We want a palm-sized camera quadcopter with prop guards for teenagers and beginners who fly indoors and film the family and the dog. They'll bump walls, ceilings and people, so a wall or a flat hand must meet the guard before a blade, and a 1 m fall onto a hard floor shouldn't end the toy. Plan on 200,000 a year. Factory cost has to stay under about 13 dollars with battery, without the remote, or the shops won't take it.

With guards on it must fit our gift box: 155 mm wide, 140 long, 50 high. Keep it below 80 g. It should hover for just under five minutes on a charge (0.08 h on the data sheet), drawing about 20 W. The battery has to be 3.7 V nominal, as our safety paperwork covers that, and charge from the 5 V USB Micro-B lead we already pack with our toys. People will buy spare batteries, so swapping one must take no tools. The same goes for a chewed-up propeller.

It flies with our existing 2.4 GHz remote and sends a live picture to a phone. The picture must be adjustable from a few degrees above level to straight down, and stay where it's put in flight. Setting it before take-off is fine. When a beginner lets go of the sticks, it should hold its place and height in a living room by itself. How you make it and who supplies what is up to you.

## Design

**What the hover asks for**

Everything hangs on weight. Craft of this size suggest 61 g, but the pieces as drawn come nearer 70 g, so I work thrust and flight time for 70 g. Each rotor then carries 17.5 g in the hover and needs a good margin above that, because a beginner's craft has to climb out of trouble on a tired battery.

Brushless motors would give more flight time, but each needs a three-phase drive. At 13 dollars for everything, I take brushed coreless motors, 8 mm across and 20 long, with one transistor each. At 15,000 rpm a volt they give 0.64 mN m an ampere. The propeller sits straight on the 1 mm shaft.

The box would allow larger propellers. At 155 mm wide, with the same body and margins, the rings could grow 4 mm in radius and take 52 mm propellers instead of 44. I estimate 25,700 rpm, 1.0 mN m and 1.7 A a motor for the hover at 44 mm: 2.7 W at the shaft and 1.7² × 0.45 ohm = 1.3 W in the winding. The 52 mm propeller saves about 0.4 W at the shaft, but turns slower with more torque and loses about 0.5 W more in the winding. It would pay only with gears. So I stay at 44 mm, three blades, direct drive.

With the voltage drop in cell, contacts and leads, I expect about 26 g a rotor at full throttle on a half-charged cell. That is 4 × 26 / 70 = 1.5 times the weight, and about 1.4 when it is time to land, still to be measured. Full throttle takes about 1.5 mN m; the 5 A limit leaves roughly 3.

In the hover the transistors connect the motors to the cell only about three quarters of the time, so the cell gives 4 × 1.7 × 0.74 = 5.0 A for them and about 0.5 A for the boards, 5.5 A in all. A 450 mAh cell lasts 0.45 / 5.5 × 60 = 4.9 minutes if emptied. Full throttle on a full cell takes about 12 A, so the cell is a 45C type (20 A), and the battery contacts carry 15 A. The controller holds the craft to 15 A.

**Four rings on one narrow body**

The rotors stand 78 mm apart across and 55 mm fore and aft. The rings are 58 mm outside, so front and rear ring overlap by 3 mm and share one 1.2 mm wall. The body between them is 31.6 mm wide, and the blade tips pass its flanks with about 1.7 mm to spare.

Separate arms and rings would be easier to mould, but add joints and screws where crashes load them. I make roof, cheeks, rings, spokes and motor pods as one piece in polypropylene: light, tough, and cheap at this volume by injection moulding. It is drawn along z without slides. Where the mould's halves shut on each other, at clip windows and pod slots, the faces lean 3 degrees. The body's walls are nominally 0.85 mm, the rings' about 1 mm.

Each motor is pressed into its pod past three crush ribs, onto a gripping land and a shoulder. The pod's end is the craft's foot. A slot in the foot lets the motor's ready-made plug drop through; the leads then lie in an open channel and in a groove under the broad spoke. Nothing is soldered in the airframe.

The blades turn above the rings, so the guard has to come up around and over them. A dome moulded with the ring would lock the propeller in. I clip a separate cage over each ring, held by two snap lugs, a hook and a peg, and a damaged propeller can be pulled off once the cage is away. Toward the body the cage ends in an arch, since its full circle would run into the flank. Cages and propellers are polypropylene mouldings in two hands.

**A view that stays put**

A servo would tilt the camera in flight, but the brief lets the user set it beforehand, so the cost target decides for fingers and friction. The camera sits in a drum on two 4 mm trunnions between the cheeks. An O-ring squeezed between drum and cheek holds it. The moving parts weigh about 2.5 g with their centre perhaps 4 mm ahead of the axis, which is 0.1 mN m; I estimate 5 mN m of friction. Sectors on the trunnions meet ribs in the lower shell at 6 degrees up and 90 down. The camera's ribbon leaves at the back in a loop, 24 mm long from drum to socket; the full tilt needs 17.

The drum halves and bezel are ABS, because they are cemented. The window is acrylic.

To hold place I use a downward optical-flow camera, a barometer under foam and an inertial sensor. The flow camera looks through the belly, which stands 3.9 mm above the ground.

**Wiring it on the bench**

Two boards fit better than one: the flight board with its motor switches lies under the roof, and the video board lies lower in the nose, near both cameras. If each were screwed to the shells separately, someone would have to solder battery leads inside a 30 mm body. Instead an ABS keeper carries both boards, the flow camera and the battery plug. This core is wired on the open bench and goes in as one, on four screws. The lower shell then has no lead fixed to it and lifts off for service.

All twelve screws are 1.4 × 5 mm and form their own thread. Motor leads end in 5 A plugs, and a five-wire link joins the boards. The control antenna is a 31 mm wire, a quarter wave at 2.4 GHz.

**A battery that changes by hand**

The cell goes into a welded ABS case with its own protection, charger and Micro-B socket. A bare cell on a flying lead would be cheaper, but a pouch handled by teenagers needs a shell. The pack slides into the tail on two rails and mates with a keyed blade plug. Its latch is a tongue of the lid, 10 mm wide and 2 thick, whose barb overlaps the lip of the tail by 1 mm. Thumb on the tongue and finger under a ribbed lip draw it out. Two moulded pins hold the pack board and take the charging plug's push, so that it isn't left to the cell.

**Order of assembly**

Motors go into the airframe first. Then it is turned on its back for the power button, the core, the motor plugs, the camera pod, the light pipes and the lower shell, which already bears its warning label. Turned upright, it gets propellers and cages, and last the battery.

**Check against the brief**

- Size: met. Width over the clips is 2 × (39 + 30.5) = 139 mm, length from lens to latch 126, height 43.
- Below 80 g: met on the estimate as drawn, at about 70 g; the longer pack that the hover needs isn't in that sum and has to be added. At 80 g the thrust margin would fall to 1.3 at half charge and about 1.2 when it is time to land.
- Hover of 0.08 h (4.8 minutes): missed in normal use. The 4.9 minutes need an emptied cell, and the craft must land with a reserve. The cell fills its case, so before release pack and tail must grow longer, within the 140 − 126 = 14 mm that the box leaves, for one that holds 5.5 A × 0.08 h = 0.44 Ah on top of the reserve, and more for the added weight, with the whole still below 80 g. It will cost some thrust margin and raise the 20 W, and I will measure the time. The added weight lies aft, so the balance over the rotors has to be worked out with it. The model still has the shorter pack and tail.
- About 20 W: 5.5 A × 3.7 V = 20.4 W by calculation with the present cell, to be tested.
- 3.7 V nominal: met. Micro-B charging: provided for, to be tested with the lead we pack. Between the finger lip and the latch, the plug's grip can be at most about 8.6 mm high.
- Guards: met by the layout, as a wall or flat hand meets cage, ring or body first; how far the cages give in a hard knock is to be tested. Fingers can still pass between the ribs, between arch and flank, and from below between the spokes; closing the gaps would cost weight and airflow. The brief asks for cover against a flat hand, so I leave them open: a rotor held at its 5 A limit for 0.2 s stops all four. That comes only after a blade has met the finger, so a printed label on the belly, 18 × 28 mm, warns to keep fingers out, and the manual repeats it. Glue doesn't hold on polypropylene, so the label is a film of the same plastic, welded to the lower shell by a hot die. A stalled motor draws 0.74 × 3.4 V / 0.49 ohm = 5.1 A at hover throttle and less below it, so a fixed 5 A limit would miss a rotor caught at low throttle: the limit must fall with the throttle. Before release a test must show that a blade can't cut a finger before it stops; otherwise the gaps must close.
- 1 m fall: to be tested. The thin rings' strength in a crash has not been worked out, and they are my first worry. That must be done before release, also for camera and latch, which stand out furthest at nose and tail.
- Battery and propeller change without tools: met by layout; the forces to free the latch, unclip a cage and pull off a propeller are to be tested.
- Camera range: met, 6 degrees up to 90 down. Whether friction holds in flight is to be tested.
- Holding place and height, remote and live picture: provided for, to be tested. The radio must match the remote's protocol, which I still have to ask for.
- 200,000 a year: not shown yet. The processes suit it, as the structure is moulded and the foam die-cut, but mould cavities, cycle times and hours of assembly have to be worked out.
- 13 dollars: not costed, so it stays open until parts, moulding and labour are added up, before moulds are ordered. Brushed motors, hand tilt, an airframe mould without slides and one screw size serve it.

One more weak spot is the video board's temperature. Slots under the front rings let the rotors' wash draw air over it, but how warm it gets is unknown. It must be measured before release, also on the ground, where the picture runs with the rotors still.

design.py (build123d, millimetres) builds the pieces and their assembly, and ends with product, the parts list, where each made piece names the folder of its shop programs. Its other words: bodies: what moves as one, the first standing still; joins: how the copies of a body hold; joints: a tree, each at 0 in the pose drawn; after: joints that move first; holds_by: the pair that keeps a setting, or hand, or load; stops: copies that meet at the end of a range; cables: drawn only; order: each copy with the way it comes from, and how far; show: about six seconds of the product at work; comes_out: pulls right out; limbs: a latch, tab or flap that bends as part of its piece; yearly: how many are made in a year; spec: the ratings, loads, sizes and flows of such a product; drives: what moves each axis; tools: tool points with their payload; balances: it walks, flies, swims or balances. Part 1 of 2:

FILE: design.py
"""K100 caged camera quadcopter. The nose points to -y, the craft's left side is +x, its feet stand on z = 0."""

from functools import cache
from math import atan, cos, degrees, pi, radians, sin, tan

from build123d import *


# ---- Axes
ROTOR_X, ROTOR_Y = 39, 27.5
TILT_Y, TILT_Z = -48.5, 25.6
TILT_UP = 6  # the lens looks this far above level on its upper stop

# ---- Mouldings in general
PP_WALL, ABS_WALL = 0.85, 0.9
DRAFT, BOSS_DRAFT, ROUND_DRAFT = 0.6, 0.7, 1.3  # flat walls; long bosses and their pins; pods and bores
SHUT_DRAFT = 3  # edges of slots and windows, along which the mould's halves shut on each other
RIB_T = 0.7
SLIP = 0.1  # each side of what drops into a moulded seat
SCREW_D, SCREW_L, SCREW_HEAD_D, SCREW_HEAD_H = 1.4, 5, 2.7, 1.15
PILOT_D, PILOT_DEPTH, SCREW_HOLE_D, MOULDED_HOLE_D, BOSS_D = 1.1, 4.8, 1.6, 1.8, 2.8

# ---- Body
NOSE_Y, BROW_Y, TAIL_Y = -59.5, -43, 58
ROOF_Z, RUMP_Z, SEAM_Z, CHEEK_Z, CHIN_Z = 42.8, 30.5, 18.3, 14, 11.7
BODY_HALF, CHEEK_HALF, CHIN_HALF, CHIN_R = 15.8, 14.6, 12.1, 5.5
CHEEK_END_Y = -40.5
# The shoulder that runs round nose, roof and tail: x, and how far the side view is set in there at nose, top and tail
SHOULDER = [(9, -3.6, -1.1, -1.6), (11, -1.6, 1.1, -0.4), (13, 1.1, 3.6, 1.2), (14.7, 4.8, 6.6, 3), (16.3, 11, 10.6, 5.6)]
NOTCH_HALF, NOTCH_Y, NOTCH_EDGE_R = 8.4, -39.3, 0.5
RIBBON_WINDOW_W, RIBBON_WINDOW_Z = 9.5, 31
BUTTON_Y, BUTTON_W, BUTTON_L, BUTTON_TOP_Z, BUTTON_SLOPE = 25, 9, 5, 37.8, 10.5
BUTTON_FLANGE = 1.6  # below the button's top, which leaves 0.4 under the roof
LAMP_X, LAMP_Y = 6.7, -19.5
TAIL_RIB_L = 6  # two ribs in the tail hold the pack down
FRAME_Y, FRAME_X, FRAME_T, FRAME_DEPTH = (-9.5, 9.5), 12.4, 0.55, 2.5  # frames across roof and flanks, behind the rings' roots

# ---- Guard rings; angles are those of the front left ring, from +x
RING_R, RING_TOP_R, RING_INNER_R, RING_BORE_R, RING_FOOT_R = 29, 28.9, 28, 24.3, 26.3
RING_TOP_Z, RING_BEVEL_Z, RING_EDGE = 25.2, 20.5, 0.3
PARTY_WALL_T, PARTY_WALL_L = 1.2, 18  # the wall that front and rear ring share
SPOKE_ANGLES, SPOKE_W, SPOKE_H, SPOKE_CRANK = (30, 270), 1.6, 2.2, (8, 14)
LEAD_ANGLE, LEAD_SPOKE_W, LEAD_CRANK, LEAD_GROOVE_W, LEAD_GROOVE_H = 150, 3.7, (11.5, 18.5), 1.7, 1.1
LEAD_D, LEAD_NIBS, LEAD_NIB_GAP = 0.8, (9.3, 21.5), 1.3  # the nibs pinch the two leads in their groove
CLIP_ANGLES, CLIP_W, CLIP_R, CLIP_WINDOW_W, CLIP_SEAT_Z, CLIP_BAR_Z = (0, 270), 6.5, 30.5, 3.7, 22, 23.6
CLIP_CORNER_R = 1
POD_R, POD_TOP_Z, POD_SPOKE_Z, POD_FOOT_R, POD_FOOT_Z = 5, 16, 14, 2.9, 2.1
POD_SLOT_ANGLES, POD_SLOT_W, POD_SLOT_Z, POD_CHANNEL_R = (90, 210, 330), 1.9, 9.1, 6.8
FOOT_SLOT, FOOT_SLOT_W = (-1.7, 3.6), 2.6  # the motor's plug drops straight through the foot here

# ---- Cages
CAGE_TOP_Z, CAGE_DOME_R, CAGE_KNEE_R, CAGE_R, CAGE_RIB, CAGE_RIB_W = 41.2, 51, 5, 27, 1.1, 1.2
CAGE_CROWN_R, CAGE_HUB_R, CAGE_HOOP_R, CAGE_ARCH_X, CAGE_RIBS = 2, 3.2, 18.6, -12, 6
CAGE_RIM_R, CAGE_RIM_Z, CAGE_RIM_TOP_Z = 27.3, 23.5, 27.2
CAGE_KNEE_SWELL = 0.3  # the ribs are this much deeper at the knee, so that their inner faces lean for the mould
CAGE_BARB, CAGE_PEG_Y, CAGE_PEG_D, CAGE_PEG_L = 0.65, -23.6, 1.2, 1.8
HOOK_ANGLE, HOOK_W, HOOK_BACK_R, HOOK_FACE_R, HOOK_BARB, HOOK_Z, HOOK_TIP_Z = 115, 2.2, 26.15, 27.35, 0.55, 20, 18.6  # the third catch, between the rings

# ---- Motors (820 coreless) and propellers
MOTOR_D, MOTOR_L, MOTOR_Z, SHAFT_D, SHAFT_L = 8, 20, 3, 1, 6.5
MOTOR_GRIP, RIB_GRIP, SHAFT_GRIP = 0.06, 0.45, 0.1  # interference of the pod's land, of its crush ribs and of the hub's flats
HUB_R, HUB_FOOT_Z, HUB_WAIST_Z, HUB_TOP_Z = 2.5, 24.2, 28, 34
BLADES, BLADE_Z, BLADE_PITCH, BLADE_T, BLADE_EDGE = 3, 30.2, 24, 0.85, 0.55
BLADE = [(1.4, 3.4), (5, 6), (9, 8.2), (13, 9), (16.5, 8.4), (19.6, 6.2), (21.9, 2.6)]  # radius and chord

# ---- Camera pod, about the tilt axis
DRUM_R, DRUM_HALF, POD_WALL = 7.6, 7.45, 1.1
NECK_D, NECK_END, SPIGOT_END = 13.2, 9.4, 11.2
BEZEL_D, BEZEL_BORE, BEZEL_MOUTH, BEZEL_END, WINDOW_T, WINDOW_RISE = 13.6, 11.8, 11.1, 12.9, 1.1, 0.4
BEZEL_GAP = 0.2  # behind the bezel, so that it seats on the window alone
GATE_FLAT = 0.4  # on the window's rim, under the bezel's lip: room for what is left of the gate
TRUNNION_R, TRUNNION_END, TRUNNION_PLAY, STOP_R, STOP_T = 2, 10.9, 0.1, 3.6, 1.1
POD_PEGS, POD_PEG_D, POD_PEG_L = [(-5.5, 4.4), (5.5, 4.4)], 1.2, 1.8
MODULE_W, MODULE_T, MODULE_SEAT, LENS_D, LENS_L, MODULE_RIB_Y = 7, 3.5, 8.4, 5, 1.4, 1.8
RIBBON_SLOT_Z, FRICTION_CORD = -3.6, 1.5  # the O-ring is squeezed by a fifth between drum and cheek
SADDLE_W, SADDLE_T, RING_LEAD_IN = 7.2, 1.25, 0.45

# ---- Lower shell
BELLY_Z, BILGE_Z, BELLY_HALF, SHELL_HALF, LAP = 3.9, 8.3, 12, 14.85, 1
FOREFOOT_Z, BELLY_FRONT_Y, BELLY_REAR_Y, SHELL_TAIL_Y = 10.6, -32.5, 54.5, 57
FLOOR_Z = BELLY_Z + PP_WALL
FLOW_Y, FLOW_W, FLOW_T, FLOW_LENS_D = -14, 7, 4, 2.6
VENT, VENT_D, LAMP_D = (-7.2, -7), 2.4, 1.8
FLOW_Z = FLOOR_Z + 2 * SLIP
PIPE_D, COLLAR_D, COLLAR_Z, COLLAR_TOP_Z = 2.4, 3.6, 8.5, 9.55
NOSE_SCREWS = [(side * 10.9, -42.4) for side in (1, -1)]
TAIL_SCREWS = [(side * 17, 41.5) for side in (1, -1)]
TOWER_Z, TOWER_BORE, TOWER_FLOOR, EAR_T = 29.4, 3.2, 1.1, 1.3  # the nose screws sit deep in hollow towers
SCALLOP_R, SCALLOP_Z = 1.1, 16.3  # the arch in each cheek's lower edge, beside the screw's well
BULKHEAD_Y, BULKHEAD_T = -7.6, 1
RAIL_X, RAIL_Z, RAIL_END_Y, RAIL_PLAY = 9.8, 6.1, 54.3, 0.15  # the pack runs on two rails
LABEL_Y, LABEL_W, LABEL_L, LABEL_T = 22, 18, 28, 0.15  # the warning, on the flat of the belly
COOLING_Y, COOLING_H = (-33, -21), 1.6  # slots under the front rings, where the rotors' wash draws air from the ribbon window over the video board

# ---- Battery pack
PACK_HALF, PACK_FRONT_Y, PACK_REAR_Y, PACK_Z, LID_Z, PACK_PLAY = 10.8, -4.7, 57, 4.9, 15.6, 0.25
LID_T = 0.9
PACK_TOP_Z = LID_Z + LID_T
CELL_W, CELL_L, CELL_T, CELL_Y = 17, 38, 9, 1
PAD_T = 1.5
LATCH_W, LATCH_T, LATCH_ROOT_Y, LATCH_END_Y, LATCH_BARB, LATCH_PLAY, LATCH_BEND = 10, 2, 41.2, 64, 1, 0.4, 5.1
LATCH_Z, LATCH_DIP = PACK_TOP_Z - LATCH_T, 1.7
LIP_HALF, LIP_END_Y = 7, 62.5  # thumb on the latch and finger under this lip draw the pack
GRIP_Y, GRIP_H = (59.4, 60.7, 62), 0.4  # ribs on both
PLUG_W, PLUG_H, PLUG_FLANGE, PLUG_L, BLADE_PITCH_X = 9.2, 3.8, 0.9, 5.4, 2
PLUG_Z = LID_Z - PLUG_H / 2
MATE_Y = PACK_FRONT_Y - PLUG_FLANGE
USB_W, USB_H = 8.2, 3.2  # opening for a USB Micro-B plug
POWER_LEAD_D = 1.3

# ---- Keeper
KEEPER_Z, KEEPER_T, KEEPER_SCREWS = PACK_TOP_Z + 2 * SLIP, 0.9, [(side * 5.6, -9.5) for side in (1, -1)]
TONGUE_W, RAMP_Y, RAMP_END_Y, RAMP_RISE, PROP_Y, PROP_D = 6.4, 3, 12, 3.5, 10.6, 1.6
WELL_Y = (-16.6, -11.2)

# ---- Boards
BOARD_T, BOARD_R = 0.8, 1.5
FLIGHT_HALF, FLIGHT_FRONT_Y, FLIGHT_REAR_Y, FLIGHT_Z = 12, -12, 33, 29.3
FLIGHT_SCREWS = [(side * 9.5, y) for y in (-9.5, 27.5) for side in (1, -1)]
MOTOR_SOCKETS = [(side * 8.1, y) for y in (-4.2, 13.4) for side in (1, -1)]  # front left, front right, rear left, rear right
MOTOR_SOCKET_SIZE, MOTOR_PLUG_SIZE, MOTOR_PITCH, MOTOR_PLUG_OUT = (6.4, 5.4, 2.3), (5, 4.2, 2.1), 2.2, 3.2  # Hirose DF61
LINK_POLES, SOCKET_PITCH, SOCKET_H, PLUG_OUT, LINK_LEAD_D = 5, 1.25, 4.2, 1.5, 0.6  # Molex PicoBlade
FLIGHT_LINK, VIDEO_LINK = (0, -9.4), (0, -15.5)
BATTERY_PADS, ANTENNA_PAD, BAROMETER = [(2.4, -5.4), (-2.4, -5.4)], (4.2, 30.9), (-8.2, -1.6)
SWITCH_SIZE, SWITCH_H, SWITCH_TRAVEL = (4.2, 2.8, 1.4), 1.9, 0.25  # C&K KMR2
BAROMETER_SIZE, FOAM_W, FOAM_L, FOAM_T = (2.5, 2, 0.95), 5, 8, 3
VIDEO_HALF, VIDEO_FRONT_Y, VIDEO_REAR_Y, VIDEO_Z = 12.5, -35.3, -13, 25
VIDEO_SCREWS, VIDEO_STOP_Y = [(side * 10.3, -24.5) for side in (1, -1)], -29
FRONT_RIBBON, FLOW_RIBBON = (0, -34.5), (0, -22.8)  # mouths of the ribbon sockets; both face the nose
PACK_BOARD_HALF, PACK_BOARD_Y, PACK_BOARD_END_Y, PACK_BOARD_Z = 9.5, 40.6, 55.45, 8
PACK_BOARD_PINS, PACK_PIN_D, PACK_POST_D = [(side * 7.4, 53.2) for side in (1, -1)], 1.8, 2.6  # the pins take the push and pull of the USB plug
CELL_PADS, PACK_PADS = [(2.3, 42.6), (-2.3, 42.6)], [(6.8, 42.6), (-6.8, 42.6)]

UP = (Align.CENTER, Align.CENTER, Align.MIN)
DOWN = (Align.CENTER, Align.CENTER, Align.MAX)
CORNERS = [(1, -1), (-1, -1), (1, 1), (-1, 1)]  # front left, front right, rear left, rear right


def lean(height, draft=DRAFT):
    """What the draft amounts to over a height."""
    return height * tan(radians(draft))


def block(x0, x1, y0, y1, z0, z1, taper=0, r=0):
    """A box that has these sizes at z0 and narrows toward z1 by the angle taper; r rounds its upright edges."""
    with BuildPart() as part:
        with BuildSketch(Plane.XY.offset(z0)) as plan:
            with Locations(((x0 + x1) / 2, (y0 + y1) / 2)):
                Rectangle(abs(x1 - x0), abs(y1 - y0))
            if r:
                fillet(plan.vertices(), r)
        extrude(amount=z1 - z0, taper=taper)
    return part.part


def turned(points):
    """An outline of (radius, z) turned about the z axis."""
    with BuildPart() as part:
        with BuildSketch(Plane.XZ):
            Polygon(*points, align=None)
        revolve(axis=Axis.Z)
    return part.part


def slab(points, width, plane=Plane.XZ):
    """An outline on a plane, given a width evenly to both sides."""
    with BuildPart() as part:
        with BuildSketch(plane):
            Polygon(*points, align=None)
        extrude(amount=width / 2, both=True)
    return part.part


def post(d, z0, z1, draft=ROUND_DRAFT):
    """A round boss that is d across at its free end z0 and grows by the draft toward its root z1."""
    return turned([(0, z0), (d / 2, z0), (d / 2 + lean(abs(z1 - z0), draft), z1), (0, z1)])


def pilot(z, depth=PILOT_DEPTH):
    """The hole for a thread-forming screw that goes up from z, with its lead-in; a greater depth cores a boss to its root."""
    r = PILOT_D / 2 + lean(PILOT_DEPTH / 2, BOSS_DRAFT)
    return turned([(0, z), (r + 0.15, z), (r, z + 0.3), (r - lean(depth, BOSS_DRAFT), z + depth), (0, z + depth)])


def both_sides(shape):
    return [shape, shape.mirror(Plane.YZ)]


def at_rotors(shape):
    """A feature of the front left ring, drawn about its own axis, at all four rings."""
    front = both_sides(Pos(ROTOR_X, -ROTOR_Y) * shape)
    return front + [copy.mirror(Plane.XZ) for copy in front]


# ---------------------------------------------------------------- Airframe


def side_view(nose, top, tail, tuck):
    """The body seen from the side, set in at nose, top and tail. Below the seam the nose leans back by tuck."""
    front, back = NOSE_Y + nose, TAIL_Y - tail
    brow, rump = (BROW_Y + nose / 2, ROOF_Z - top), (back - 4, RUMP_Z - top)
    stern = (back - 0.4, rump[1] - 4)
    with BuildSketch() as view:
        with BuildLine():
            Bezier((front, SEAM_Z), (front + 0.4, SEAM_Z + 0.65 * (brow[1] - SEAM_Z)), (front + 1.5, brow[1] - 0.3), brow)
            Bezier(brow, (-8, brow[1] + 0.7), (24, brow[1] - 3.4), rump)
            Bezier(rump, (back - 1.6, rump[1] - 0.8), (back - 0.5, rump[1] - 1.8), stern)
            Polyline(stern, (back + 1, 0), (front + tuck, 0), (front, SEAM_Z))
        make_face()
    return view.sketch


@cache
def skin(wall=0):
    """The body with its cheeks as one solid; with a wall, what lies that far inside it."""
    tuck, half, nose = (-0.6 if wall else 0.7), BODY_HALF - wall, 2.6 * wall
    with BuildPart() as shoulder:
        for x, at_nose, at_top, at_tail in SHOULDER:
            with BuildSketch(Plane.YZ.offset(x - 0.85 * wall)):
                add(side_view(at_nose + 0.5 * nose, at_top + 0.55 * wall, at_tail + 0.55 * wall, tuck))
        loft()
    outside = block(SHOULDER[0][0] - 0.85 * wall + 0.3, 20, -70, 70, 5, 50) - shoulder.part
    with BuildPart() as body:
        with BuildSketch(Plane.YZ):
            add(side_view(nose, wall, wall, tuck))
        extrude(amount=BODY_HALF + 1, both=True)
        with BuildSketch(Plane.XZ):  # the flanks, widest at the seam
            with BuildLine():
                ThreePointArc((half, SEAM_Z), (half - 0.5, 30), (half - 2, 45))
                if wall:
                    Polyline((half, SEAM_Z), (half + lean(10), SEAM_Z - 10), (0, SEAM_Z - 10))
                else:
                    ThreePointArc((half, SEAM_Z), (half - 0.4, 16), (CHEEK_HALF, CHEEK_Z))
                    Polyline((CHEEK_HALF, CHEEK_Z), (CHIN_HALF, CHIN_Z), (0, CHIN_Z))
                Line((half - 2, 45), (0, 45))
                mirror(about=Plane.YZ)
            make_face()
        extrude(amount=70, both=True, mode=Mode.INTERSECT)
        add(both_sides(outside), mode=Mode.SUBTRACT)
        if not wall:
            with BuildSketch(Plane.YZ):  # the rounded chin
                with Locations((NOSE_Y - 1, CHIN_Z - 1)):
                    Rectangle(CHIN_R + 1, CHIN_R + 1, align=Align.MIN)
                with Locations((NOSE_Y + CHIN_R, CHIN_Z + CHIN_R + 0.02)):
                    Circle(CHIN_R + 0.05, mode=Mode.SUBTRACT)
            extrude(amount=BODY_HALF + 1, both=True, mode=Mode.SUBTRACT)
    return body.part


def notch(wall=0):
    """The gap between the cheeks, which opens upward by the draft."""
    return block(-NOTCH_HALF - wall, NOTCH_HALF + wall, -70, NOTCH_Y + wall, CHIN_Z - 4, 50, -DRAFT, 1.2 + wall)


@cache
def notched_skin():
    """The body with the gap between its cheeks, whose edge is rounded all the way."""
    with BuildPart() as body:
        add(skin())
        add(notch(), mode=Mode.SUBTRACT)
        fillet(body.edges(Select.NEW), NOTCH_EDGE_R)
    return body.part


def saddle_outline(play=0):
    """A saddle's web as (y, z): up to the tilt axis, and behind the bearing on up to the top of the screw's tower. With play, its window in the cheek."""
    front, step, back = TILT_Y - SADDLE_W / 2 - play, TILT_Y + SADDLE_W / 2 + 0.1 - play, CHEEK_END_Y - SLIP + play
    foot, top = CHIN_Z + PP_WALL / 2, TOWER_Z + play
    low, high = lean(TILT_Z - foot, SHUT_DRAFT), lean(top - foot, SHUT_DRAFT if play else DRAFT)
    return [(front - low, foot), (back + high, foot), (back, top), (step + lean(top - TILT_Z, SHUT_DRAFT), top), (step, TILT_Z), (front, TILT_Z)]


def notch_half(z):
    """Half the gap between the cheeks at a height."""
    return NOTCH_HALF + lean(z - CHIN_Z + 4)


def saddle_windows():
    """The upper halves of the trunnion bearings, and the openings below them that the lower shell's saddles close."""
    with BuildPart() as windows:
        with BuildSketch(Plane.YZ):
            with Locations((TILT_Y, TILT_Z)):
                Circle(TRUNNION_R + TRUNNION_PLAY)
            Polygon(*saddle_outline(SLIP), align=None)
        extrude(amount=NOTCH_HALF + 1.3, both=True)
    return windows.part


def ribbon_window():
    """The opening behind the drum, through which the camera's ribbon passes."""
    face = NOTCH_Y + notch_half(RIBBON_WINDOW_Z) - NOTCH_HALF
    return block(-RIBBON_WINDOW_W / 2, RIBBON_WINDOW_W / 2, face - SLIP, NOTCH_Y + 2, RIBBON_WINDOW_Z, CHEEK_Z, -SHUT_DRAFT)


def ring_lead_in(way):
    """Ramps on the edges of the right bearing's upper (way 1) or lower (-1) half, which squeeze the O-ring as it comes in."""
    face, r = notch_half(TILT_Z), TRUNNION_R + TRUNNION_PLAY
    with BuildPart() as ramps:
        add(slab([(1 - face, 0), (-face - RING_LEAD_IN, 0), (0.1 - face, way * 1.6), (1 - face, way * 1.6)], SADDLE_W - 0.2))
        add(Rot(Y=-90) * turned([(0, face - 1), (r + 0.7, face - 1), (r + 0.7, face - 0.1), (r - 0.1, face + RING_LEAD_IN - 0.02), (0, face + RING_LEAD_IN - 0.02)]))
    return Pos(0, TILT_Y, TILT_Z) * ramps.part


def scallops():
    with BuildPart() as arch:
        with BuildSketch(Plane.YZ.offset(CHEEK_HALF - 1.1)):
            with Locations((NOSE_SCREWS[0][1], SCALLOP_Z - 5)):
                SlotOverall(10, 2 * SCALLOP_R, rotation=90)
        extrude(amount=3)
    return both_sides(arch.part)


def ring_bore():
    """The bowl inside a guard ring."""
    with BuildPart() as bore:
        with BuildSketch(Plane.XZ):
            with BuildLine():
                Polyline((RING_INNER_R, 22.4), (RING_INNER_R + lean(10), 32.4), (0, 32.4), (0, SEAM_Z - 1), (RING_BORE_R, SEAM_Z - 1), (RING_BORE_R, SEAM_Z + PP_WALL))
                ThreePointArc((RING_BORE_R, SEAM_Z + PP_WALL), (26.8, 20), (RING_INNER_R, 22.4))
            make_face()
        revolve(axis=Axis.Z)
    return bore.part


def ring_form(inset=0):
    """A guard ring before it is hollowed, with its bevel below."""
    with BuildPart() as form:
        r, foot = RING_R - inset, SEAM_Z + inset
        add(turned([(0, foot), (RING_FOOT_R, foot), (r, RING_BEVEL_Z), (RING_TOP_R - inset, RING_TOP_Z - RING_EDGE),
                    (RING_TOP_R - inset - RING_EDGE, RING_TOP_Z), (0, RING_TOP_Z)]))
    return form.part


@cache
def rings():
    """The two left rings, joined by a web and blended into the flank."""
    axes = [(ROTOR_X, -ROTOR_Y), (ROTOR_X, ROTOR_Y)]
    with BuildPart() as blends:
        for x, y0, y1 in ((BODY_HALF, -55, 15), (BODY_HALF - 1.6, 35, 55)):
            with BuildSketch(Plane.XZ.offset(-y0)):
                with BuildLine():
                    ThreePointArc((x + 4, RING_TOP_Z), (x + 1.1, RING_TOP_Z + 1.1), (x - 1, RING_TOP_Z + 4.4))
                    Polyline((x - 1, RING_TOP_Z + 4.4), (x - 3, RING_TOP_Z + 4.4), (x - 3, RING_TOP_Z), (x + 4, RING_TOP_Z))
                make_face()
            extrude(amount=y0 - y1)
        with BuildSketch(Plane.XY.offset(RING_TOP_Z)):
            with Locations(*axes):
                Circle(RING_TOP_R - RING_EDGE)
            with Locations((ROTOR_X / 2, 0)):
                Rectangle(ROTOR_X / 2, 24)
        extrude(amount=6, mode=Mode.INTERSECT)
    with BuildPart() as pair:
        with Locations(*axes):
            add(ring_form())
        add(block(BODY_HALF - 2, ROTOR_X - 6, -12, 12, SEAM_Z, RING_TOP_Z))
        add(block(ROTOR_X + 6, ROTOR_X + 12.6, -3, 3, RING_BEVEL_Z, RING_TOP_Z, DRAFT))
        add(blends.part)
        with Locations(*axes):
            add(ring_bore(), mode=Mode.SUBTRACT)
        add(block(ROTOR_X - PARTY_WALL_L / 2, ROTOR_X + PARTY_WALL_L / 2, -PARTY_WALL_T / 2, PARTY_WALL_T / 2, CAGE_RIM_Z, SEAM_Z + 1.2, -DRAFT))  # both cages' rims rest on it
    return pair.part


def spoke_line(crank, rise, end):
    """The cranked line of a spoke as (radius, z), from the pod to the ring, rise above its underside."""
    back = 0.3 * rise
    return [(POD_R - 0.5, POD_SPOKE_Z + rise), (crank[0] - back, POD_SPOKE_Z + rise), (crank[1] - back, SEAM_Z + rise), (end, SEAM_Z + rise)]


def pod_bore():
    """The motor's seat: a lead-in, three crush ribs in a drafted bore, a gripping land, the shoulder, and room for the leads below it."""
    r, land, mouth = (MOTOR_D - MOTOR_GRIP) / 2, MOTOR_Z + 2.2, POD_TOP_Z - 0.5
    crest = (MOTOR_D - RIB_GRIP) / 2
    with BuildPart() as bore:
        with Locations(Rot(Z=LEAD_ANGLE)):
            add(turned([(0, PP_WALL), (2.5, PP_WALL), (3.1, 1.7), (3.25, MOTOR_Z), (r, MOTOR_Z), (r, land), (r + 0.04, land), (r + 0.04 + lean(mouth - land, ROUND_DRAFT), mouth),
                        (r + 0.4, POD_TOP_Z), (r + 0.4, POD_TOP_Z + 1), (0, POD_TOP_Z + 1)]))
        with PolarLocations(0, 3, LEAD_ANGLE):
            add(slab([(crest, MOTOR_Z), (POD_R, MOTOR_Z), (POD_R, mouth), (r + 0.3, mouth), (crest + lean(mouth - 1 - MOTOR_Z), mouth - 1)], 0.6), mode=Mode.SUBTRACT)
    return bore.part


def pod_windows():
    """The three slots in a pod's sleeve, and the opening through which the motor's leads reach their channel."""
    slot = block(3.8, 7, -POD_SLOT_W / 2, POD_SLOT_W / 2, POD_SLOT_Z, -1, -SHUT_DRAFT)
    outlet = block(2.4, 9, -LEAD_GROOVE_W / 2 - 0.1, LEAD_GROOVE_W / 2 + 0.1, MOTOR_Z + 1.5, -1, -SHUT_DRAFT)
    return [Rot(Z=angle) * slot for angle in POD_SLOT_ANGLES] + [Rot(Z=LEAD_ANGLE) * outlet]


@cache
def ring_fittings():
    """Motor pod, spokes, cage clips and the sockets for hook and peg of the front left ring, about its axis."""
    with BuildPart() as part:
        add(turned([(0, 0), (POD_FOOT_R, 0), (POD_R - lean(POD_SPOKE_Z - POD_FOOT_Z, ROUND_DRAFT), POD_FOOT_Z), (POD_R, POD_SPOKE_Z), (POD_R - lean(2), POD_TOP_Z), (0, POD_TOP_Z)]))
        for angle in SPOKE_ANGLES:
            outline = spoke_line(SPOKE_CRANK, 0, RING_FOOT_R - 0.5) + [(RING_INNER_R, SEAM_Z + SPOKE_H)] + spoke_line(SPOKE_CRANK, SPOKE_H, 20)[-2::-1]
            add(Rot(Z=angle) * slab(outline, SPOKE_W))
        with Locations(Rot(Z=LEAD_ANGLE)):  # the broad spoke and the channel that carry the motor's leads
            add(slab(spoke_line(LEAD_CRANK, 0, RING_FOOT_R) + [(RING_INNER_R + 0.5, SEAM_Z + SPOKE_H)] + spoke_line(LEAD_CRANK, SPOKE_H, 20)[-2::-1], LEAD_SPOKE_W))
            add(block(3, POD_CHANNEL_R, -LEAD_SPOKE_W / 2, LEAD_SPOKE_W / 2, POD_SPOKE_Z, POD_FOOT_Z, DRAFT))
            add(block(POD_R, 9, -LEAD_GROOVE_W / 2, LEAD_GROOVE_W / 2, POD_SPOKE_Z, -1, -DRAFT), mode=Mode.SUBTRACT)
            add(block(*FOOT_SLOT, -FOOT_SLOT_W / 2, FOOT_SLOT_W / 2, MOTOR_Z, -1, -DRAFT), mode=Mode.SUBTRACT)
        add(pod_windows(), mode=Mode.SUBTRACT)
        for angle in POD_SLOT_ANGLES:  # the slots run on through the foot's bevel, so that the mould needs no slides
            with Locations(Rot(Z=angle)):
                add(block(2.9, 5, -POD_SLOT_W / 2, POD_SLOT_W / 2, MOTOR_Z, -1, -ROUND_DRAFT), mode=Mode.SUBTRACT)
        add(pod_bore(), mode=Mode.SUBTRACT)
        for angle in CLIP_ANGLES:
            add(Rot(Z=angle) * clip())
        socket = Rot(Z=degrees(atan(CAGE_ARCH_X / -CAGE_PEG_Y)) - 90) * block(-1.45, 3.5, -1.45, 1.45, CAGE_RIM_Z, SEAM_Z, -DRAFT, 1.3)
        add(Pos(CAGE_ARCH_X, CAGE_PEG_Y) * socket & ring_form(0.4))
        add(Rot(Z=HOOK_ANGLE) * block(HOOK_BACK_R - 1, RING_R + 1, -HOOK_W / 2 - 1.1, HOOK_W / 2 + 1.1, CAGE_RIM_Z, SEAM_Z, -DRAFT, 0.8) & ring_form(0.4))
    return part.part


def clip():
    """The frame on a ring's outside that holds one of the cage's lugs."""
    with BuildPart() as frame:
        add(block(RING_R - 0.8, CLIP_R, -CLIP_W / 2, CLIP_W / 2, RING_BEVEL_Z, RING_TOP_Z - 0.1, DRAFT))
        fillet(frame.edges().group_by(Axis.Z)[-1].filter_by(Axis.X), CLIP_CORNER_R)
    return frame.part


def hook_slot():
    """The slot that takes the cage's hook, with its lead-in."""
    back, face, half = HOOK_BACK_R - SLIP, HOOK_FACE_R + SLIP, HOOK_W / 2 + SLIP
    return Rot(Z=HOOK_ANGLE) * (block(back, face, -half, half, HOOK_Z, CAGE_RIM_Z, -DRAFT) + block(back, face, -half, half, CAGE_RIM_Z - 0.5, CAGE_RIM_Z, -25))


def hook_window():
    """The room under the slot's ledge, in which the hook's barb catches."""
    half = HOOK_W / 2 + SLIP + 0.05
    return Rot(Z=HOOK_ANGLE) * block(HOOK_BACK_R - SLIP - 0.05, HOOK_FACE_R + HOOK_BARB + 0.3, -half, half, HOOK_Z + SLIP, SEAM_Z - 1, -DRAFT)


def lead_groove():
    """The way of a motor's leads under the broad spoke and through the flank."""
    roof = spoke_line(LEAD_CRANK, LEAD_GROOVE_H, RING_R + 1.5)[1:]
    with BuildPart() as groove:
        add(slab([(POD_R, POD_SPOKE_Z - 1), (POD_R, POD_SPOKE_Z + LEAD_GROOVE_H), *roof, (RING_R + 1.5, POD_SPOKE_Z - 1)], LEAD_GROOVE_W))
        with Locations(*[(r, side * (LEAD_NIB_GAP / 2 + 0.5)) for r in LEAD_NIBS for side in (1, -1)]):
            Cylinder(0.5, RING_TOP_Z, align=UP, mode=Mode.SUBTRACT)
    return Rot(Z=LEAD_ANGLE) * groove.part


def clip_window():
    """The room under a clip's bar, in which the cage's barb catches."""
    return block(RING_R, CLIP_R + 1, -CLIP_WINDOW_W / 2, CLIP_WINDOW_W / 2, CLIP_BAR_Z, SEAM_Z, -SHUT_DRAFT)


def clip_notch():
    """The gap in the ring behind a clip's bar, which takes the cage's lug."""
    return block(RING_INNER_R - 1, RING_R, -CLIP_WINDOW_W / 2, CLIP_WINDOW_W / 2, CLIP_SEAT_Z, RING_TOP_Z + 1)


def button_outline(grow=0):
    with BuildSketch() as outline:
        SlotOverall(BUTTON_W + 2 * grow, BUTTON_L + 2 * grow)
    return outline.sketch


@cache
def make_airframe():
    """Roof, cheeks, four guard rings, spokes and motor pods in one moulding."""
    with BuildPart() as room:
        add(skin(PP_WALL))
        add(notch(PP_WALL), mode=Mode.SUBTRACT)
        add(both_sides(block(CHEEK_HALF - 0.8, 20, -70, CHEEK_END_Y + 1, CHEEK_Z - 6, 40, -DRAFT)), mode=Mode.SUBTRACT)
    bosses = [(FLIGHT_SCREWS[:2], FLIGHT_Z + BOARD_T, 10.2), (FLIGHT_SCREWS[2:], FLIGHT_Z + BOARD_T, 5.2), (NOSE_SCREWS, TOWER_Z, 10.4)]  # places, free end, depth to the roof
    with BuildPart() as inside:  # cored bosses, frames, stops over the video board and ribs that hold the pack's tail down
        add([block(-FRAME_X, FRAME_X, y - FRAME_T / 2, y + FRAME_T / 2, FLIGHT_Z, 45) for y in FRAME_Y])
        add(Pos(Z=-FRAME_DEPTH) * skin(PP_WALL), mode=Mode.SUBTRACT)
        for y in FRAME_Y:
            add(both_sides(block(FRAME_X, BODY_HALF, y - FRAME_T / 2, y + FRAME_T / 2, SEAM_Z + LAP + 0.3, 45, -DRAFT)))
        for places, z, _ in bosses:
            with Locations(*places):
                add(post(BOSS_D, z, 45, BOSS_DRAFT))
        add(both_sides(block(NOTCH_HALF + 0.6, NOSE_SCREWS[0][0], NOSE_SCREWS[0][1] - 0.9, NOSE_SCREWS[0][1] + 0.9, TOWER_Z + SLIP, 45, -DRAFT)))
        add(both_sides(block(VIDEO_HALF - 1, BODY_HALF, VIDEO_STOP_Y - RIB_T / 2, VIDEO_STOP_Y + RIB_T / 2, VIDEO_Z + BOARD_T + 2 * SLIP, 45, -DRAFT)))
        add(both_sides(block(6.2, 6.2 + RIB_T, TAIL_Y - TAIL_RIB_L, TAIL_Y, PACK_TOP_Z + PACK_PLAY, 36, -DRAFT)))
        add(skin(PP_WALL / 2), mode=Mode.INTERSECT)
    with BuildPart() as frame:
        add(notched_skin())
        add(block(-20, 20, CHEEK_END_Y + 0.1, 70, SEAM_Z, 0, -ROUND_DRAFT), mode=Mode.SUBTRACT)
        add(block(-20, 20, -70, 70, 0, CHEEK_Z), mode=Mode.SUBTRACT)
        add(both_sides(rings()))
        add(at_rotors(ring_fittings()))
        with Locations(*TAIL_SCREWS):
            add(post(BOSS_D + 0.6, SEAM_Z + PILOT_DEPTH + PP_WALL, SEAM_Z))
        add(room.part, mode=Mode.SUBTRACT)
        add(inside.part)
        add(block(-PACK_HALF, PACK_HALF, TAIL_Y - PP_WALL, TAIL_Y, PACK_TOP_Z + PACK_PLAY, SEAM_Z))  # the pack's latch catches behind this lip
        add(scallops(), mode=Mode.SUBTRACT)
        with BuildSketch(Plane.XY.offset(SEAM_Z)):  # the webs between the rings are cored from below
            with Locations((BODY_HALF + 0.1, 0)):
                Rectangle(10.6, 17, align=(Align.MIN, Align.CENTER))
            with Locations((ROTOR_X, -ROTOR_Y), (ROTOR_X, ROTOR_Y)):
                Circle(RING_R, mode=Mode.SUBTRACT)
            mirror(about=Plane.YZ)
        extrude(amount=RING_TOP_Z - PP_WALL - SEAM_Z, dir=(0, 0, 1), taper=1, mode=Mode.SUBTRACT)
        add(at_rotors(lead_groove()), mode=Mode.SUBTRACT)
        for angle in CLIP_ANGLES:
            add(at_rotors(Rot(Z=angle) * (clip_window() + clip_notch())), mode=Mode.SUBTRACT)
        hole = Pos(CAGE_ARCH_X, CAGE_PEG_Y) * post(CAGE_PEG_D + 2 * SLIP, CAGE_RIM_Z - CAGE_PEG_L - 0.2, CAGE_RIM_Z + 1)
        add(at_rotors(hole) + at_rotors(hook_slot() + hook_window()), mode=Mode.SUBTRACT)
        add(ribbon_window(), mode=Mode.SUBTRACT)
        add(saddle_windows(), mode=Mode.SUBTRACT)
        add(block(-notch_half(SEAM_Z), notch_half(SEAM_Z), -70, TILT_Y, SEAM_Z, CHIN_Z, -DRAFT), mode=Mode.SUBTRACT)  # below the seam the gap opens downward
        add(ring_lead_in(1), mode=Mode.SUBTRACT)
        with BuildSketch(Plane.XY.offset(BUTTON_TOP_Z - 2.4)):
            with Locations((0, BUTTON_Y)):
                add(button_outline(0.2))
        extrude(amount=4, mode=Mode.SUBTRACT)
        for places, z, depth in bosses + [(TAIL_SCREWS, SEAM_Z, PILOT_DEPTH)]:
            with Locations(*places):
                add(pilot(z, depth), mode=Mode.SUBTRACT)
    return frame.part


# ---------------------------------------------------------------- Cages and propellers


@cache
def dome(wall=0):
    """The cage's outer form, or with a wall the room under it."""
    swell, draft = (CAGE_KNEE_SWELL, SHUT_DRAFT) if wall else (0, DRAFT)
    r, top, sphere = CAGE_R - wall - swell, CAGE_TOP_Z - wall, CAGE_DOME_R - wall
    knee = top - sphere + (sphere**2 - r**2) ** 0.5
    with BuildPart() as form:
        with BuildSketch(Plane.XZ) as section:
            with BuildLine():
                RadiusArc((CAGE_CROWN_R, top), (r, knee), sphere)
                Polyline((r, knee), (r + lean(knee - CAGE_RIM_Z, draft), CAGE_RIM_Z), (0, CAGE_RIM_Z), (0, top), (CAGE_CROWN_R, top))
            make_face()
            fillet(section.vertices().group_by(Axis.Y)[1], CAGE_KNEE_R - wall)
        revolve(axis=Axis.Z)
    return form.part


@cache
def cage_form():
    """Ribs, hoop, arch, rim, lugs, hook and peg of a cage, before the room for the propeller is taken out."""
    high, half = CAGE_TOP_Z + 1, CAGE_RIB_W / 2
    foot = half + lean(high - CAGE_RIM_Z)
    rib = [(-foot, CAGE_RIM_Z), (foot, CAGE_RIM_Z), (half, high), (-half, high)]
    with BuildPart() as cage:
        for k in range(CAGE_RIBS // 2):
            add(Rot(Z=360 / CAGE_RIBS * k) * slab(rib, 60))
        add(turned([(CAGE_HOOP_R + r, z) for r, z in rib]))
        add(post(2 * CAGE_HUB_R, high, CAGE_RIM_Z))
        add(Pos(CAGE_ARCH_X, 0) * slab(rib, 60))
        add(dome(), mode=Mode.INTERSECT)
        add(turned([(20, CAGE_RIM_Z), (CAGE_RIM_R, CAGE_RIM_Z), (CAGE_RIM_R - lean(CAGE_RIM_TOP_Z - CAGE_RIM_Z), CAGE_RIM_TOP_Z), (20, CAGE_RIM_TOP_Z)]))
        add(slab([(CAGE_ARCH_X - foot, CAGE_RIM_Z), (CAGE_ARCH_X - half, high), (-30, high), (-30, CAGE_RIM_Z)], 60), mode=Mode.SUBTRACT)  # open toward the body
        face = RING_R - 0.15
        lug = [(CAGE_R - 0.4, CAGE_RIM_Z), (RING_INNER_R - 0.6, CLIP_SEAT_Z), (face, CLIP_SEAT_Z), (RING_R + CAGE_BARB, CAGE_RIM_Z - 0.3), (RING_R + CAGE_BARB, CAGE_RIM_Z),
               (face, CAGE_RIM_Z), (face, RING_TOP_Z - 0.1), (CAGE_R - 0.4, RING_TOP_Z - 0.1)]
        for angle in CLIP_ANGLES:
            add(Rot(Z=angle) * slab(lug, CLIP_WINDOW_W - 0.3))
        barb = HOOK_FACE_R + HOOK_BARB  # hook and lugs stand round the middle; with the lugs pressed in, the cage tilts off the hook
        hook = [(HOOK_BACK_R, CAGE_RIM_Z), (HOOK_BACK_R + 0.05, CAGE_RIM_Z - 0.8), (HOOK_FACE_R - 0.75, HOOK_Z), (HOOK_FACE_R - 0.65, HOOK_TIP_Z), (HOOK_FACE_R - 0.15, HOOK_TIP_Z),
                (barb, HOOK_Z - 0.2), (barb, HOOK_Z), (HOOK_FACE_R + lean(CAGE_RIM_Z - HOOK_Z), HOOK_Z), (HOOK_FACE_R, CAGE_RIM_Z)]
        add(Rot(Z=HOOK_ANGLE) * (slab(hook, HOOK_W + 1) & block(20, 30, -HOOK_W / 2, HOOK_W / 2, CAGE_RIM_Z, SEAM_Z, SHUT_DRAFT)))
        with Locations((CAGE_ARCH_X, CAGE_PEG_Y)):
            r, tip = CAGE_PEG_D / 2, CAGE_RIM_Z - CAGE_PEG_L
            add(turned([(0, tip), (r - 0.2, tip), (r, tip + 0.3), (r, CAGE_RIM_Z), (0, CAGE_RIM_Z)]))
    return cage.part


@cache
def make_cage():
    """The cage of the front left and the rear right ring."""
    with BuildPart() as cage:
        add(cage_form())
        add(dome(CAGE_RIB), mode=Mode.SUBTRACT)
    return cage.part


def make_mirrored_cage():
    """The cage of the front right and the rear left ring."""
    with BuildPart() as cage:
        add(mirror(make_cage(), about=Plane.XZ, mode=Mode.PRIVATE))
    return cage.part


def camber_line(r, chord):
    """Leading edge, middle and trailing edge of a blade's section at the radius r, as (y, z)."""
    angle = min(atan(BLADE_PITCH / (2 * pi * r)), radians(38))
    y, z = chord / 2 * cos(angle), chord / 2 * sin(angle)
    return (-y, BLADE_Z + z), (0, BLADE_Z + 0.05 * chord), (y, BLADE_Z - z)


@cache
def make_clockwise_propeller():
    with BuildPart() as blade:
        for r, chord in BLADE:
            rise = (BLADE_EDGE / 2, BLADE_T / 2, BLADE_EDGE / 2)
            back, face = ([(y, z + side * t) for (y, z), t in zip(camber_line(r, chord), rise)] for side in (1, -1))
            with BuildSketch(Plane.YZ.offset(r)):
                with BuildLine():
                    ThreePointArc(*back)
                    Line(back[2], face[2])
                    ThreePointArc(*face[::-1])
                    Line(face[0], back[0])
                make_face()
        loft()
    with BuildPart() as propeller:
        add(turned([(0, HUB_FOOT_Z), (HUB_R - 0.7, HUB_FOOT_Z), (HUB_R, HUB_WAIST_Z), (HUB_R - lean(HUB_TOP_Z - HUB_WAIST_Z), HUB_TOP_Z), (0, HUB_TOP_Z)]))
        fillet(propeller.edges().sort_by(Axis.Z)[-1], 1.2)
        with PolarLocations(0, BLADES):
            add(blade.part)
        r, floor = (SHAFT_D - SHAFT_GRIP) / 2, MOTOR_Z + MOTOR_L + SHAFT_L
        with BuildSketch(Plane.XY.offset(HUB_FOOT_Z)):  # three flats grip the shaft and flow into the room between them
            Circle(SHAFT_D / 2 + 0.08)
            RegularPolygon(r, BLADES, major_radius=False, mode=Mode.INTERSECT)
        extrude(amount=floor - HUB_FOOT_Z, mode=Mode.SUBTRACT)
        add(turned([(0, HUB_FOOT_Z), (r + 0.4, HUB_FOOT_Z), (r - 0.1, HUB_FOOT_Z + 0.6), (0, HUB_FOOT_Z + 0.6)]), mode=Mode.SUBTRACT)
    return propeller.part


def make_anticlockwise_propeller():
    with BuildPart() as propeller:
        add(mirror(make_clockwise_propeller(), about=Plane.XZ, mode=Mode.PRIVATE))
    return propeller.part


def make_motor_can():
    with BuildPart() as can:
        Cylinder(MOTOR_D / 2, MOTOR_L, align=UP)
        fillet(can.edges().sort_by(Axis.Z)[-1], 0.5)
        chamfer(can.edges().sort_by(Axis.Z)[0], 0.2)
        with Locations((0, 0, MOTOR_L)):
            Cylinder(1.5, 0.5, align=UP)
        with Locations((0, 0, 1)):
            Cylinder(SHAFT_D / 2 + 0.02, MOTOR_L, align=UP, mode=Mode.SUBTRACT)
        with Locations((0, 0, 3)):  # the gap in which the winding turns
            Cylinder(3.5, MOTOR_L - 5, align=UP, mode=Mode.SUBTRACT)
    return can.part


def make_motor_rotor():
    with BuildPart() as rotor:
        with Locations((0, 0, 1.05)):
            Cylinder(SHAFT_D / 2, MOTOR_L + SHAFT_L - 1.05, align=UP)
        chamfer(rotor.edges().sort_by(Axis.Z)[-1], 0.15)
        with Locations((0, 0, 3.1)):
            Cylinder(3.3, MOTOR_L - 5.2, align=UP)
    return rotor.part


# ---------------------------------------------------------------- Camera pod: the origin is on the tilt axis, the lens looks along -y

ALONG_LENS = Rot(X=90)  # turns +z into the way that the lens looks


def drum(wall, side):
    """The front (side 1) or rear (-1) half of the drum, set in by a wall, with draft on its ends."""
    r, half = DRUM_R - wall, DRUM_HALF - wall
    with BuildPart() as part:
        Cylinder(r, 2 * half, rotation=(0, 90, 0))
        add(ALONG_LENS * block(-half, half, -r - 1, r + 1, 0, side * (r + 1), DRAFT), mode=Mode.INTERSECT)
    return part.part


def drum_half(side):
    """A half drum with its halves of the trunnions and of the thrust collar, and two bosses for the pegs."""
    with BuildPart() as part:
        add(drum(0, side))
        Cylinder(TRUNNION_R, 2 * TRUNNION_END, rotation=(0, 90, 0))
        with Locations((NOTCH_HALF + 0.08, 0, 0)):
            Cylinder(TRUNNION_R + 1, 1.2, rotation=(0, 90, 0), align=DOWN)
        split(bisect_by=Plane.XZ, keep=Keep.TOP if side > 0 else Keep.BOTTOM)
        bosses = [ALONG_LENS * block(x - 1.7 * x / abs(x), 1.6 * x, z - 1.7, 8, 0, side * 8, -DRAFT) for x, z in POD_PEGS]
        add(drum(POD_WALL, side) - bosses, mode=Mode.SUBTRACT)
    return part.part


@cache
def make_camera_front():
    r, spigot = NECK_D / 2, BEZEL_BORE / 2 - SLIP
    with BuildPart() as front:
        add(ALONG_LENS * turned([(0, 2), (r + lean(NECK_END - 2), 2), (r, NECK_END - BEZEL_GAP), (spigot, NECK_END - BEZEL_GAP), (spigot, SPIGOT_END - 0.3), (spigot - 0.3, SPIGOT_END), (0, SPIGOT_END)]))
        add(drum(POD_WALL / 2, 1), mode=Mode.SUBTRACT)
        add(drum_half(1))
        add(ALONG_LENS * post(2 * r - 2.8, MODULE_SEAT, 0), mode=Mode.SUBTRACT)
        flat = MODULE_W / 2  # eight ribs with lead-ins grip the module's sides and keep the horizon level
        rib = [(flat - lean(1), MODULE_SEAT), (r - 0.8, MODULE_SEAT), (r - 0.8, MODULE_SEAT - 2.6), (flat + 0.4, MODULE_SEAT - 2.6), (flat + lean(1), MODULE_SEAT - 2)]
        add([ALONG_LENS * Rot(Z=90 * k) * Pos(Y=side * MODULE_RIB_Y) * slab(rib, ABS_WALL) for k in range(4) for side in (1, -1)])
        steps = [(4.7, SPIGOT_END), (4.5, 10.7), (3.9, 10.7), (3.7, 10.2), (3.2, 10.2), (3, 9.7), (LENS_D / 2 + SLIP, 9.7), (LENS_D / 2 + SLIP, 8), (0, 8), (0, SPIGOT_END)]
        add(ALONG_LENS * turned(steps), mode=Mode.SUBTRACT)  # the stepped hood round the lens
        for x, z in POD_PEGS:
            add(ALONG_LENS * Pos(x, z) * post(POD_PEG_D + 1.5 * SLIP, POD_PEG_L + 0.3, 0), mode=Mode.SUBTRACT)
    return front.part


@cache
def make_camera_back():
    with BuildPart() as back:
        add(drum_half(-1))
        with BuildSketch(Plane.YZ.offset(TRUNNION_END), Plane.YZ.offset(STOP_T - TRUNNION_END)):  # these sectors meet the saddles at both ends of the tilt
            with BuildLine():
                arc = CenterArc((0, 0), STOP_R, TILT_UP, 90 - TILT_UP)
                Polyline(arc @ 1, (0, 0), arc @ 0)
            make_face()
        extrude(amount=-STOP_T)
        for x, z in POD_PEGS:
            r = POD_PEG_D / 2
            add(ALONG_LENS * Pos(x, z) * turned([(0, 0), (r, 0), (r, POD_PEG_L - 0.3), (r - 0.2, POD_PEG_L), (0, POD_PEG_L)]))
        add(ALONG_LENS * Pos(0, 1.5) * post(1.8, MODULE_SEAT - MODULE_T, -DRUM_R + 0.7))  # holds the camera module on its seat
        add(ALONG_LENS * block(-4.4, 4.4, RIBBON_SLOT_Z - 0.6, RIBBON_SLOT_Z + 0.6, -1, -10), mode=Mode.SUBTRACT)
    return back.part


def make_bezel():
    r, bore, seat = BEZEL_D / 2, BEZEL_BORE / 2, SPIGOT_END + WINDOW_T
    with BuildPart() as bezel:
        add(turned([(bore + 0.2, NECK_END), (r + lean(3), NECK_END), (r, BEZEL_END - 0.3), (r - 0.3, BEZEL_END), (BEZEL_MOUTH / 2 + 0.2, BEZEL_END),
                    (BEZEL_MOUTH / 2 - 0.2, seat), (bore, seat), (bore, NECK_END + 0.3)]))
    return bezel.part


def make_lens_window():
    """A dome of even thickness: its faces have one radius, so it has next to no power and leaves the module's focus alone."""
    r, clear, top = BEZEL_BORE / 2 - SLIP, BEZEL_MOUTH / 2 - 0.5, SPIGOT_END + WINDOW_T
    with BuildPart() as window:
        with BuildSketch(Plane.XZ):
            with BuildLine():
                for z in (SPIGOT_END, top):
                    TangentArc((0, z + WINDOW_RISE), (clear, z), tangent=(1, 0))
                Polyline((clear, SPIGOT_END), (r, SPIGOT_END), (r, top), (clear, top))
                Line((0, SPIGOT_END + WINDOW_RISE), (0, top + WINDOW_RISE))
            make_face()
        revolve(axis=Axis.Z)
        split(bisect_by=Plane.YZ.offset(r - GATE_FLAT), keep=Keep.BOTTOM)
    return window.part


def camera_module(width, thick, lens_d, lens_l):
    """A camera module that looks along +z from its seat at z = 0."""
    with BuildPart() as module:
        add(block(-width / 2, width / 2, -width / 2, width / 2, -thick, 0, r=0.8))
        Cylinder(lens_d / 2, lens_l, align=UP)
        with Locations((0, 0, lens_l)):
            Cone(lens_d / 8, lens_d / 3, 0.3, align=DOWN, mode=Mode.SUBTRACT)
    return module.part


def make_front_camera():
    return camera_module(MODULE_W, MODULE_T, LENS_D, LENS_L)


def make_flow_camera():
    return camera_module(FLOW_W, FLOW_T, FLOW_LENS_D, 0.6)


def make_friction_ring():
    with BuildPart() as ring:
        Torus(TRUNNION_R + FRICTION_CORD / 2, FRICTION_CORD / 2)
    return ring.part

# ---------------------------------------------------------------- Lower shell


@cache
def tub(wall=0):
    """The lower shell's outer form, or with a wall the room in it."""
    top = SEAM_Z + LAP + 3 * wall
    with BuildPart() as form:
        with BuildSketch(Plane.YZ) as side:
            Polygon((NOTCH_Y - lean(15), 26), (NOTCH_Y, FOREFOOT_Z), (BELLY_FRONT_Y, BELLY_Z), (BELLY_REAR_Y, BELLY_Z), (SHELL_TAIL_Y - 0.3, BILGE_Z), (SHELL_TAIL_Y + 0.2, 26), align=None)
            fillet(side.vertices().group_by(Axis.Y)[0].sort_by(Axis.X)[0], 6)
            if wall:
                offset(amount=-wall, kind=Kind.INTERSECTION)
        extrude(amount=BODY_HALF, both=True)
        with BuildSketch(Plane.XZ) as section:
            right = [(BELLY_HALF, BELLY_Z - 0.001), (SHELL_HALF - 0.2, BILGE_Z), (SHELL_HALF + 0.12, 26)]
            Polygon(*right, *[(-x, z) for x, z in right[::-1]], align=None)
            fillet(section.vertices().group_by(Axis.Y)[1], 3)
            if wall:
                offset(amount=-wall, kind=Kind.INTERSECTION)
        extrude(amount=70, both=True, mode=Mode.INTERSECT)
        with BuildSketch(Plane.XY.offset(top)):
            right = [(BELLY_HALF - 1.6, NOTCH_Y - 2), (BODY_HALF + 1, NOTCH_Y + 5), (BODY_HALF + 1, SHELL_TAIL_Y - 5.4), (BELLY_HALF - 1.2, SHELL_TAIL_Y + 2)]
            Polygon(*right, *[(-x, y) for x, y in right[::-1]], align=None)
            if wall:
                offset(amount=-wall, kind=Kind.INTERSECTION)
        extrude(amount=-top, taper=1, mode=Mode.INTERSECT)
    return form.part


def pack_mouth():
    return block(-PACK_HALF - SLIP, PACK_HALF + SLIP, 50, 62, FLOOR_Z, 24, -SHUT_DRAFT)


def cooling_slots():
    return block(-20, 20, *COOLING_Y, SEAM_Z - COOLING_H, 24, -SHUT_DRAFT)


def tower_wells():
    """The wells through which the nose screws are driven."""
    return [Pos(x, y) * post(TOWER_BORE, TOWER_Z - TOWER_FLOOR, CHIN_Z - 1, DRAFT) for x, y in NOSE_SCREWS]


def vent():
    """Lets the outside pressure reach the barometer."""
    return Pos(*VENT) * post(VENT_D, FLOOR_Z + SLIP, BELLY_Z)


def chin_pockets():
    """The chins are cored from above."""
    x, floor = NOTCH_HALF + PP_WALL + SLIP, CHIN_Z + PP_WALL
    section = [(x, floor), (CHIN_HALF - 0.3, floor), (CHEEK_HALF - 1.4, CHEEK_Z), (x, CHEEK_Z)]
    return both_sides(Pos(Y=TILT_Y - 1.5) * slab(section, 10))


def saddle():
    """The lower half of the left bearing: a web, two ribs that end the tilt, and the tower that a nose screw draws against the airframe."""
    face, floor = NOTCH_HALF, CHIN_Z + PP_WALL
    with BuildPart() as part:
        add(Pos(X=face) * slab(saddle_outline(), 6, Plane.YZ) & block(face - 1, face + SADDLE_T, -60, -30, CHIN_Z, TOWER_Z + 1, DRAFT))
        for y0, y1 in ((0.2 - SADDLE_W / 2, -TRUNNION_R - 0.4), (TRUNNION_R + 0.7, SADDLE_W / 2 + 0.7)):
            add(block(face + 0.8, TRUNNION_END + 0.3, TILT_Y + y0, TILT_Y + y1, floor - 0.3, TILT_Z, DRAFT))
        with Locations(NOSE_SCREWS[0]):
            add(post(TOWER_BORE + 2 * RIB_T, TOWER_Z, floor + 0.6, DRAFT))
            add(block(-0.6, 0.6, 0, NOTCH_Y + 0.4 - NOSE_SCREWS[0][1], SEAM_Z, floor + 0.6, -DRAFT))  # ties the tower to the bay's front wall
    return part.part


@cache
def make_lower_shell():
    """The battery bay, with the chins that close the cheeks and carry the camera's saddles. No lead is fixed to it."""
    with BuildPart() as chins:
        add(notched_skin())
        add(block(-20, 20, -70, CHEEK_END_Y, 0, CHEEK_Z), mode=Mode.INTERSECT)
        add(block(-CHIN_HALF, CHIN_HALF, CHEEK_END_Y - 1, NOTCH_Y + 0.6, CHIN_Z, CHEEK_Z))
        add(chin_pockets() + scallops(), mode=Mode.SUBTRACT)
        add(both_sides(saddle()))
        add(block(-NOTCH_HALF, NOTCH_HALF, -70, 0, CHIN_Z - 4, 50, -DRAFT), mode=Mode.SUBTRACT)
    with BuildPart() as inside:
        add(both_sides(block(NOTCH_HALF + 1.3, NOTCH_HALF + 2.3, NOTCH_Y - 1, NOTCH_Y + 5, 16, BELLY_Z, -DRAFT)))  # gussets behind the chins
        front, back, half, ridge = BULKHEAD_Y, BULKHEAD_Y + BULKHEAD_T, PLUG_W / 2 + 2, LID_Z - 0.8
        add(slab([(front - lean(11), BELLY_Z), (back + lean(11), BELLY_Z), (back, ridge), (back - 0.25, LID_Z), (front + 0.25, LID_Z), (front, ridge)], 2 * half + 1, Plane.YZ)
            & block(-half, half, -20, 0, LID_Z, BELLY_Z, -DRAFT))  # the bulkhead takes the push and pull on the battery plug
        add(both_sides(block(half - 1, half, BULKHEAD_Y - 3.3, back - 0.1, PLUG_Z - 1.1, BELLY_Z, -DRAFT)))  # its gussets
        add(both_sides(block(8.7, 9.7, PACK_FRONT_Y - 5, PACK_FRONT_Y, COLLAR_Z, BELLY_Z, -DRAFT)))  # these take a hard push on the pack
        reach = FLOW_W / 2 + 1
        add(block(-reach, reach, FLOW_Y - reach, FLOW_Y + reach, BELLY_Z, FLOOR_Z + 2.8, r=1.6))
        with Locations((LAMP_X, LAMP_Y), (-LAMP_X, LAMP_Y)):
            add(post(LAMP_D + 2.1, COLLAR_Z, BELLY_Z))
        add(tub(PP_WALL / 2), mode=Mode.INTERSECT)
    with BuildPart() as shell:
        add(tub())
        add(chins.part)
        with BuildSketch(Plane.XY.offset(SEAM_Z)):  # ears for the tail screws, under the rear rings
            with Locations((0, TAIL_SCREWS[0][1])):
                SlotCenterToCenter(2 * TAIL_SCREWS[0][0], BOSS_D + 0.8)
        extrude(amount=-EAR_T)
        add(tub(PP_WALL), mode=Mode.SUBTRACT)
        add(inside.part)
        for y0, y1 in ((NOTCH_Y - 0.4, COOLING_Y[1]), (-17.5, -10.5), (10.5, 17.5), (48, 62)):  # the lap stops at the ends and where the motor leads come in
            add(block(-20, 20, y0, y1, SEAM_Z, 24), mode=Mode.SUBTRACT)
        add(pack_mouth(), mode=Mode.SUBTRACT)
        add(cooling_slots(), mode=Mode.SUBTRACT)
        rail = [(PACK_FRONT_Y + 0.5, FLOOR_Z), (RAIL_END_Y, FLOOR_Z), (RAIL_END_Y, RAIL_Z - 0.4), (RAIL_END_Y - 1, RAIL_Z), (PACK_FRONT_Y + 0.5, RAIL_Z)]
        add(both_sides(Pos(X=RAIL_X + RIB_T / 2) * slab(rail, RIB_T, Plane.YZ)))  # a pack that is held upside down butts on their ends
        with Locations((0, TILT_Y, TILT_Z)):
            Cylinder(TRUNNION_R + TRUNNION_PLAY, 30, rotation=(0, 90, 0), mode=Mode.SUBTRACT)
        add(ring_lead_in(-1), mode=Mode.SUBTRACT)
        half, sill = PLUG_W / 2 + SLIP, PLUG_Z - PLUG_H / 2
        right = [(half, sill), (half + lean(3), LID_Z - 1), (half + 0.6, LID_Z)]
        add(Pos(Y=BULKHEAD_Y) * slab([*right, *[(-x, z) for x, z in right[::-1]]], 2 * BULKHEAD_T + 0.6), mode=Mode.SUBTRACT)
        reach = FLOW_W / 2 + SLIP
        add(block(-reach, reach, FLOW_Y - reach, FLOW_Y + reach, FLOOR_Z, FLOOR_Z + 3, r=0.8), mode=Mode.SUBTRACT)
        add(block(-reach, reach, FLOW_Y - reach, FLOW_Y + reach, FLOOR_Z + 2.1, FLOOR_Z + 3, -30, 0.8), mode=Mode.SUBTRACT)
        with Locations((0, FLOW_Y)):
            r = FLOW_LENS_D / 2 + 2 * SLIP
            add(turned([(0, BELLY_Z), (r + 0.4, BELLY_Z), (r, BELLY_Z + 0.4), (r, FLOOR_Z), (0, FLOOR_Z)]), mode=Mode.SUBTRACT)
        add(vent(), mode=Mode.SUBTRACT)
        with Locations((LAMP_X, LAMP_Y), (-LAMP_X, LAMP_Y)):
            add(post(LAMP_D + 2 * SLIP, BELLY_Z, COLLAR_Z), mode=Mode.SUBTRACT)
            add(turned([(0, COLLAR_Z - 0.6), (LAMP_D / 2 + SLIP, COLLAR_Z - 0.6), (LAMP_D / 2 + 0.55, COLLAR_Z), (0, COLLAR_Z)]), mode=Mode.SUBTRACT)
        add(tower_wells(), mode=Mode.SUBTRACT)
        with Locations(*[(x, y, TOWER_Z) for x, y in NOSE_SCREWS]):
            Cylinder(MOULDED_HOLE_D / 2, 3, mode=Mode.SUBTRACT)
        with Locations(*[(x, y, SEAM_Z) for x, y in TAIL_SCREWS]):
            Cylinder(MOULDED_HOLE_D / 2, 3, mode=Mode.SUBTRACT)
    return shell.part


def make_warning_label():
    """Printed film that warns to keep fingers out of the rotors."""
    with BuildPart() as label:
        add(block(-LABEL_W / 2, LABEL_W / 2, -LABEL_L / 2, LABEL_L / 2, 0, LABEL_T, r=1.5))
    return label.part
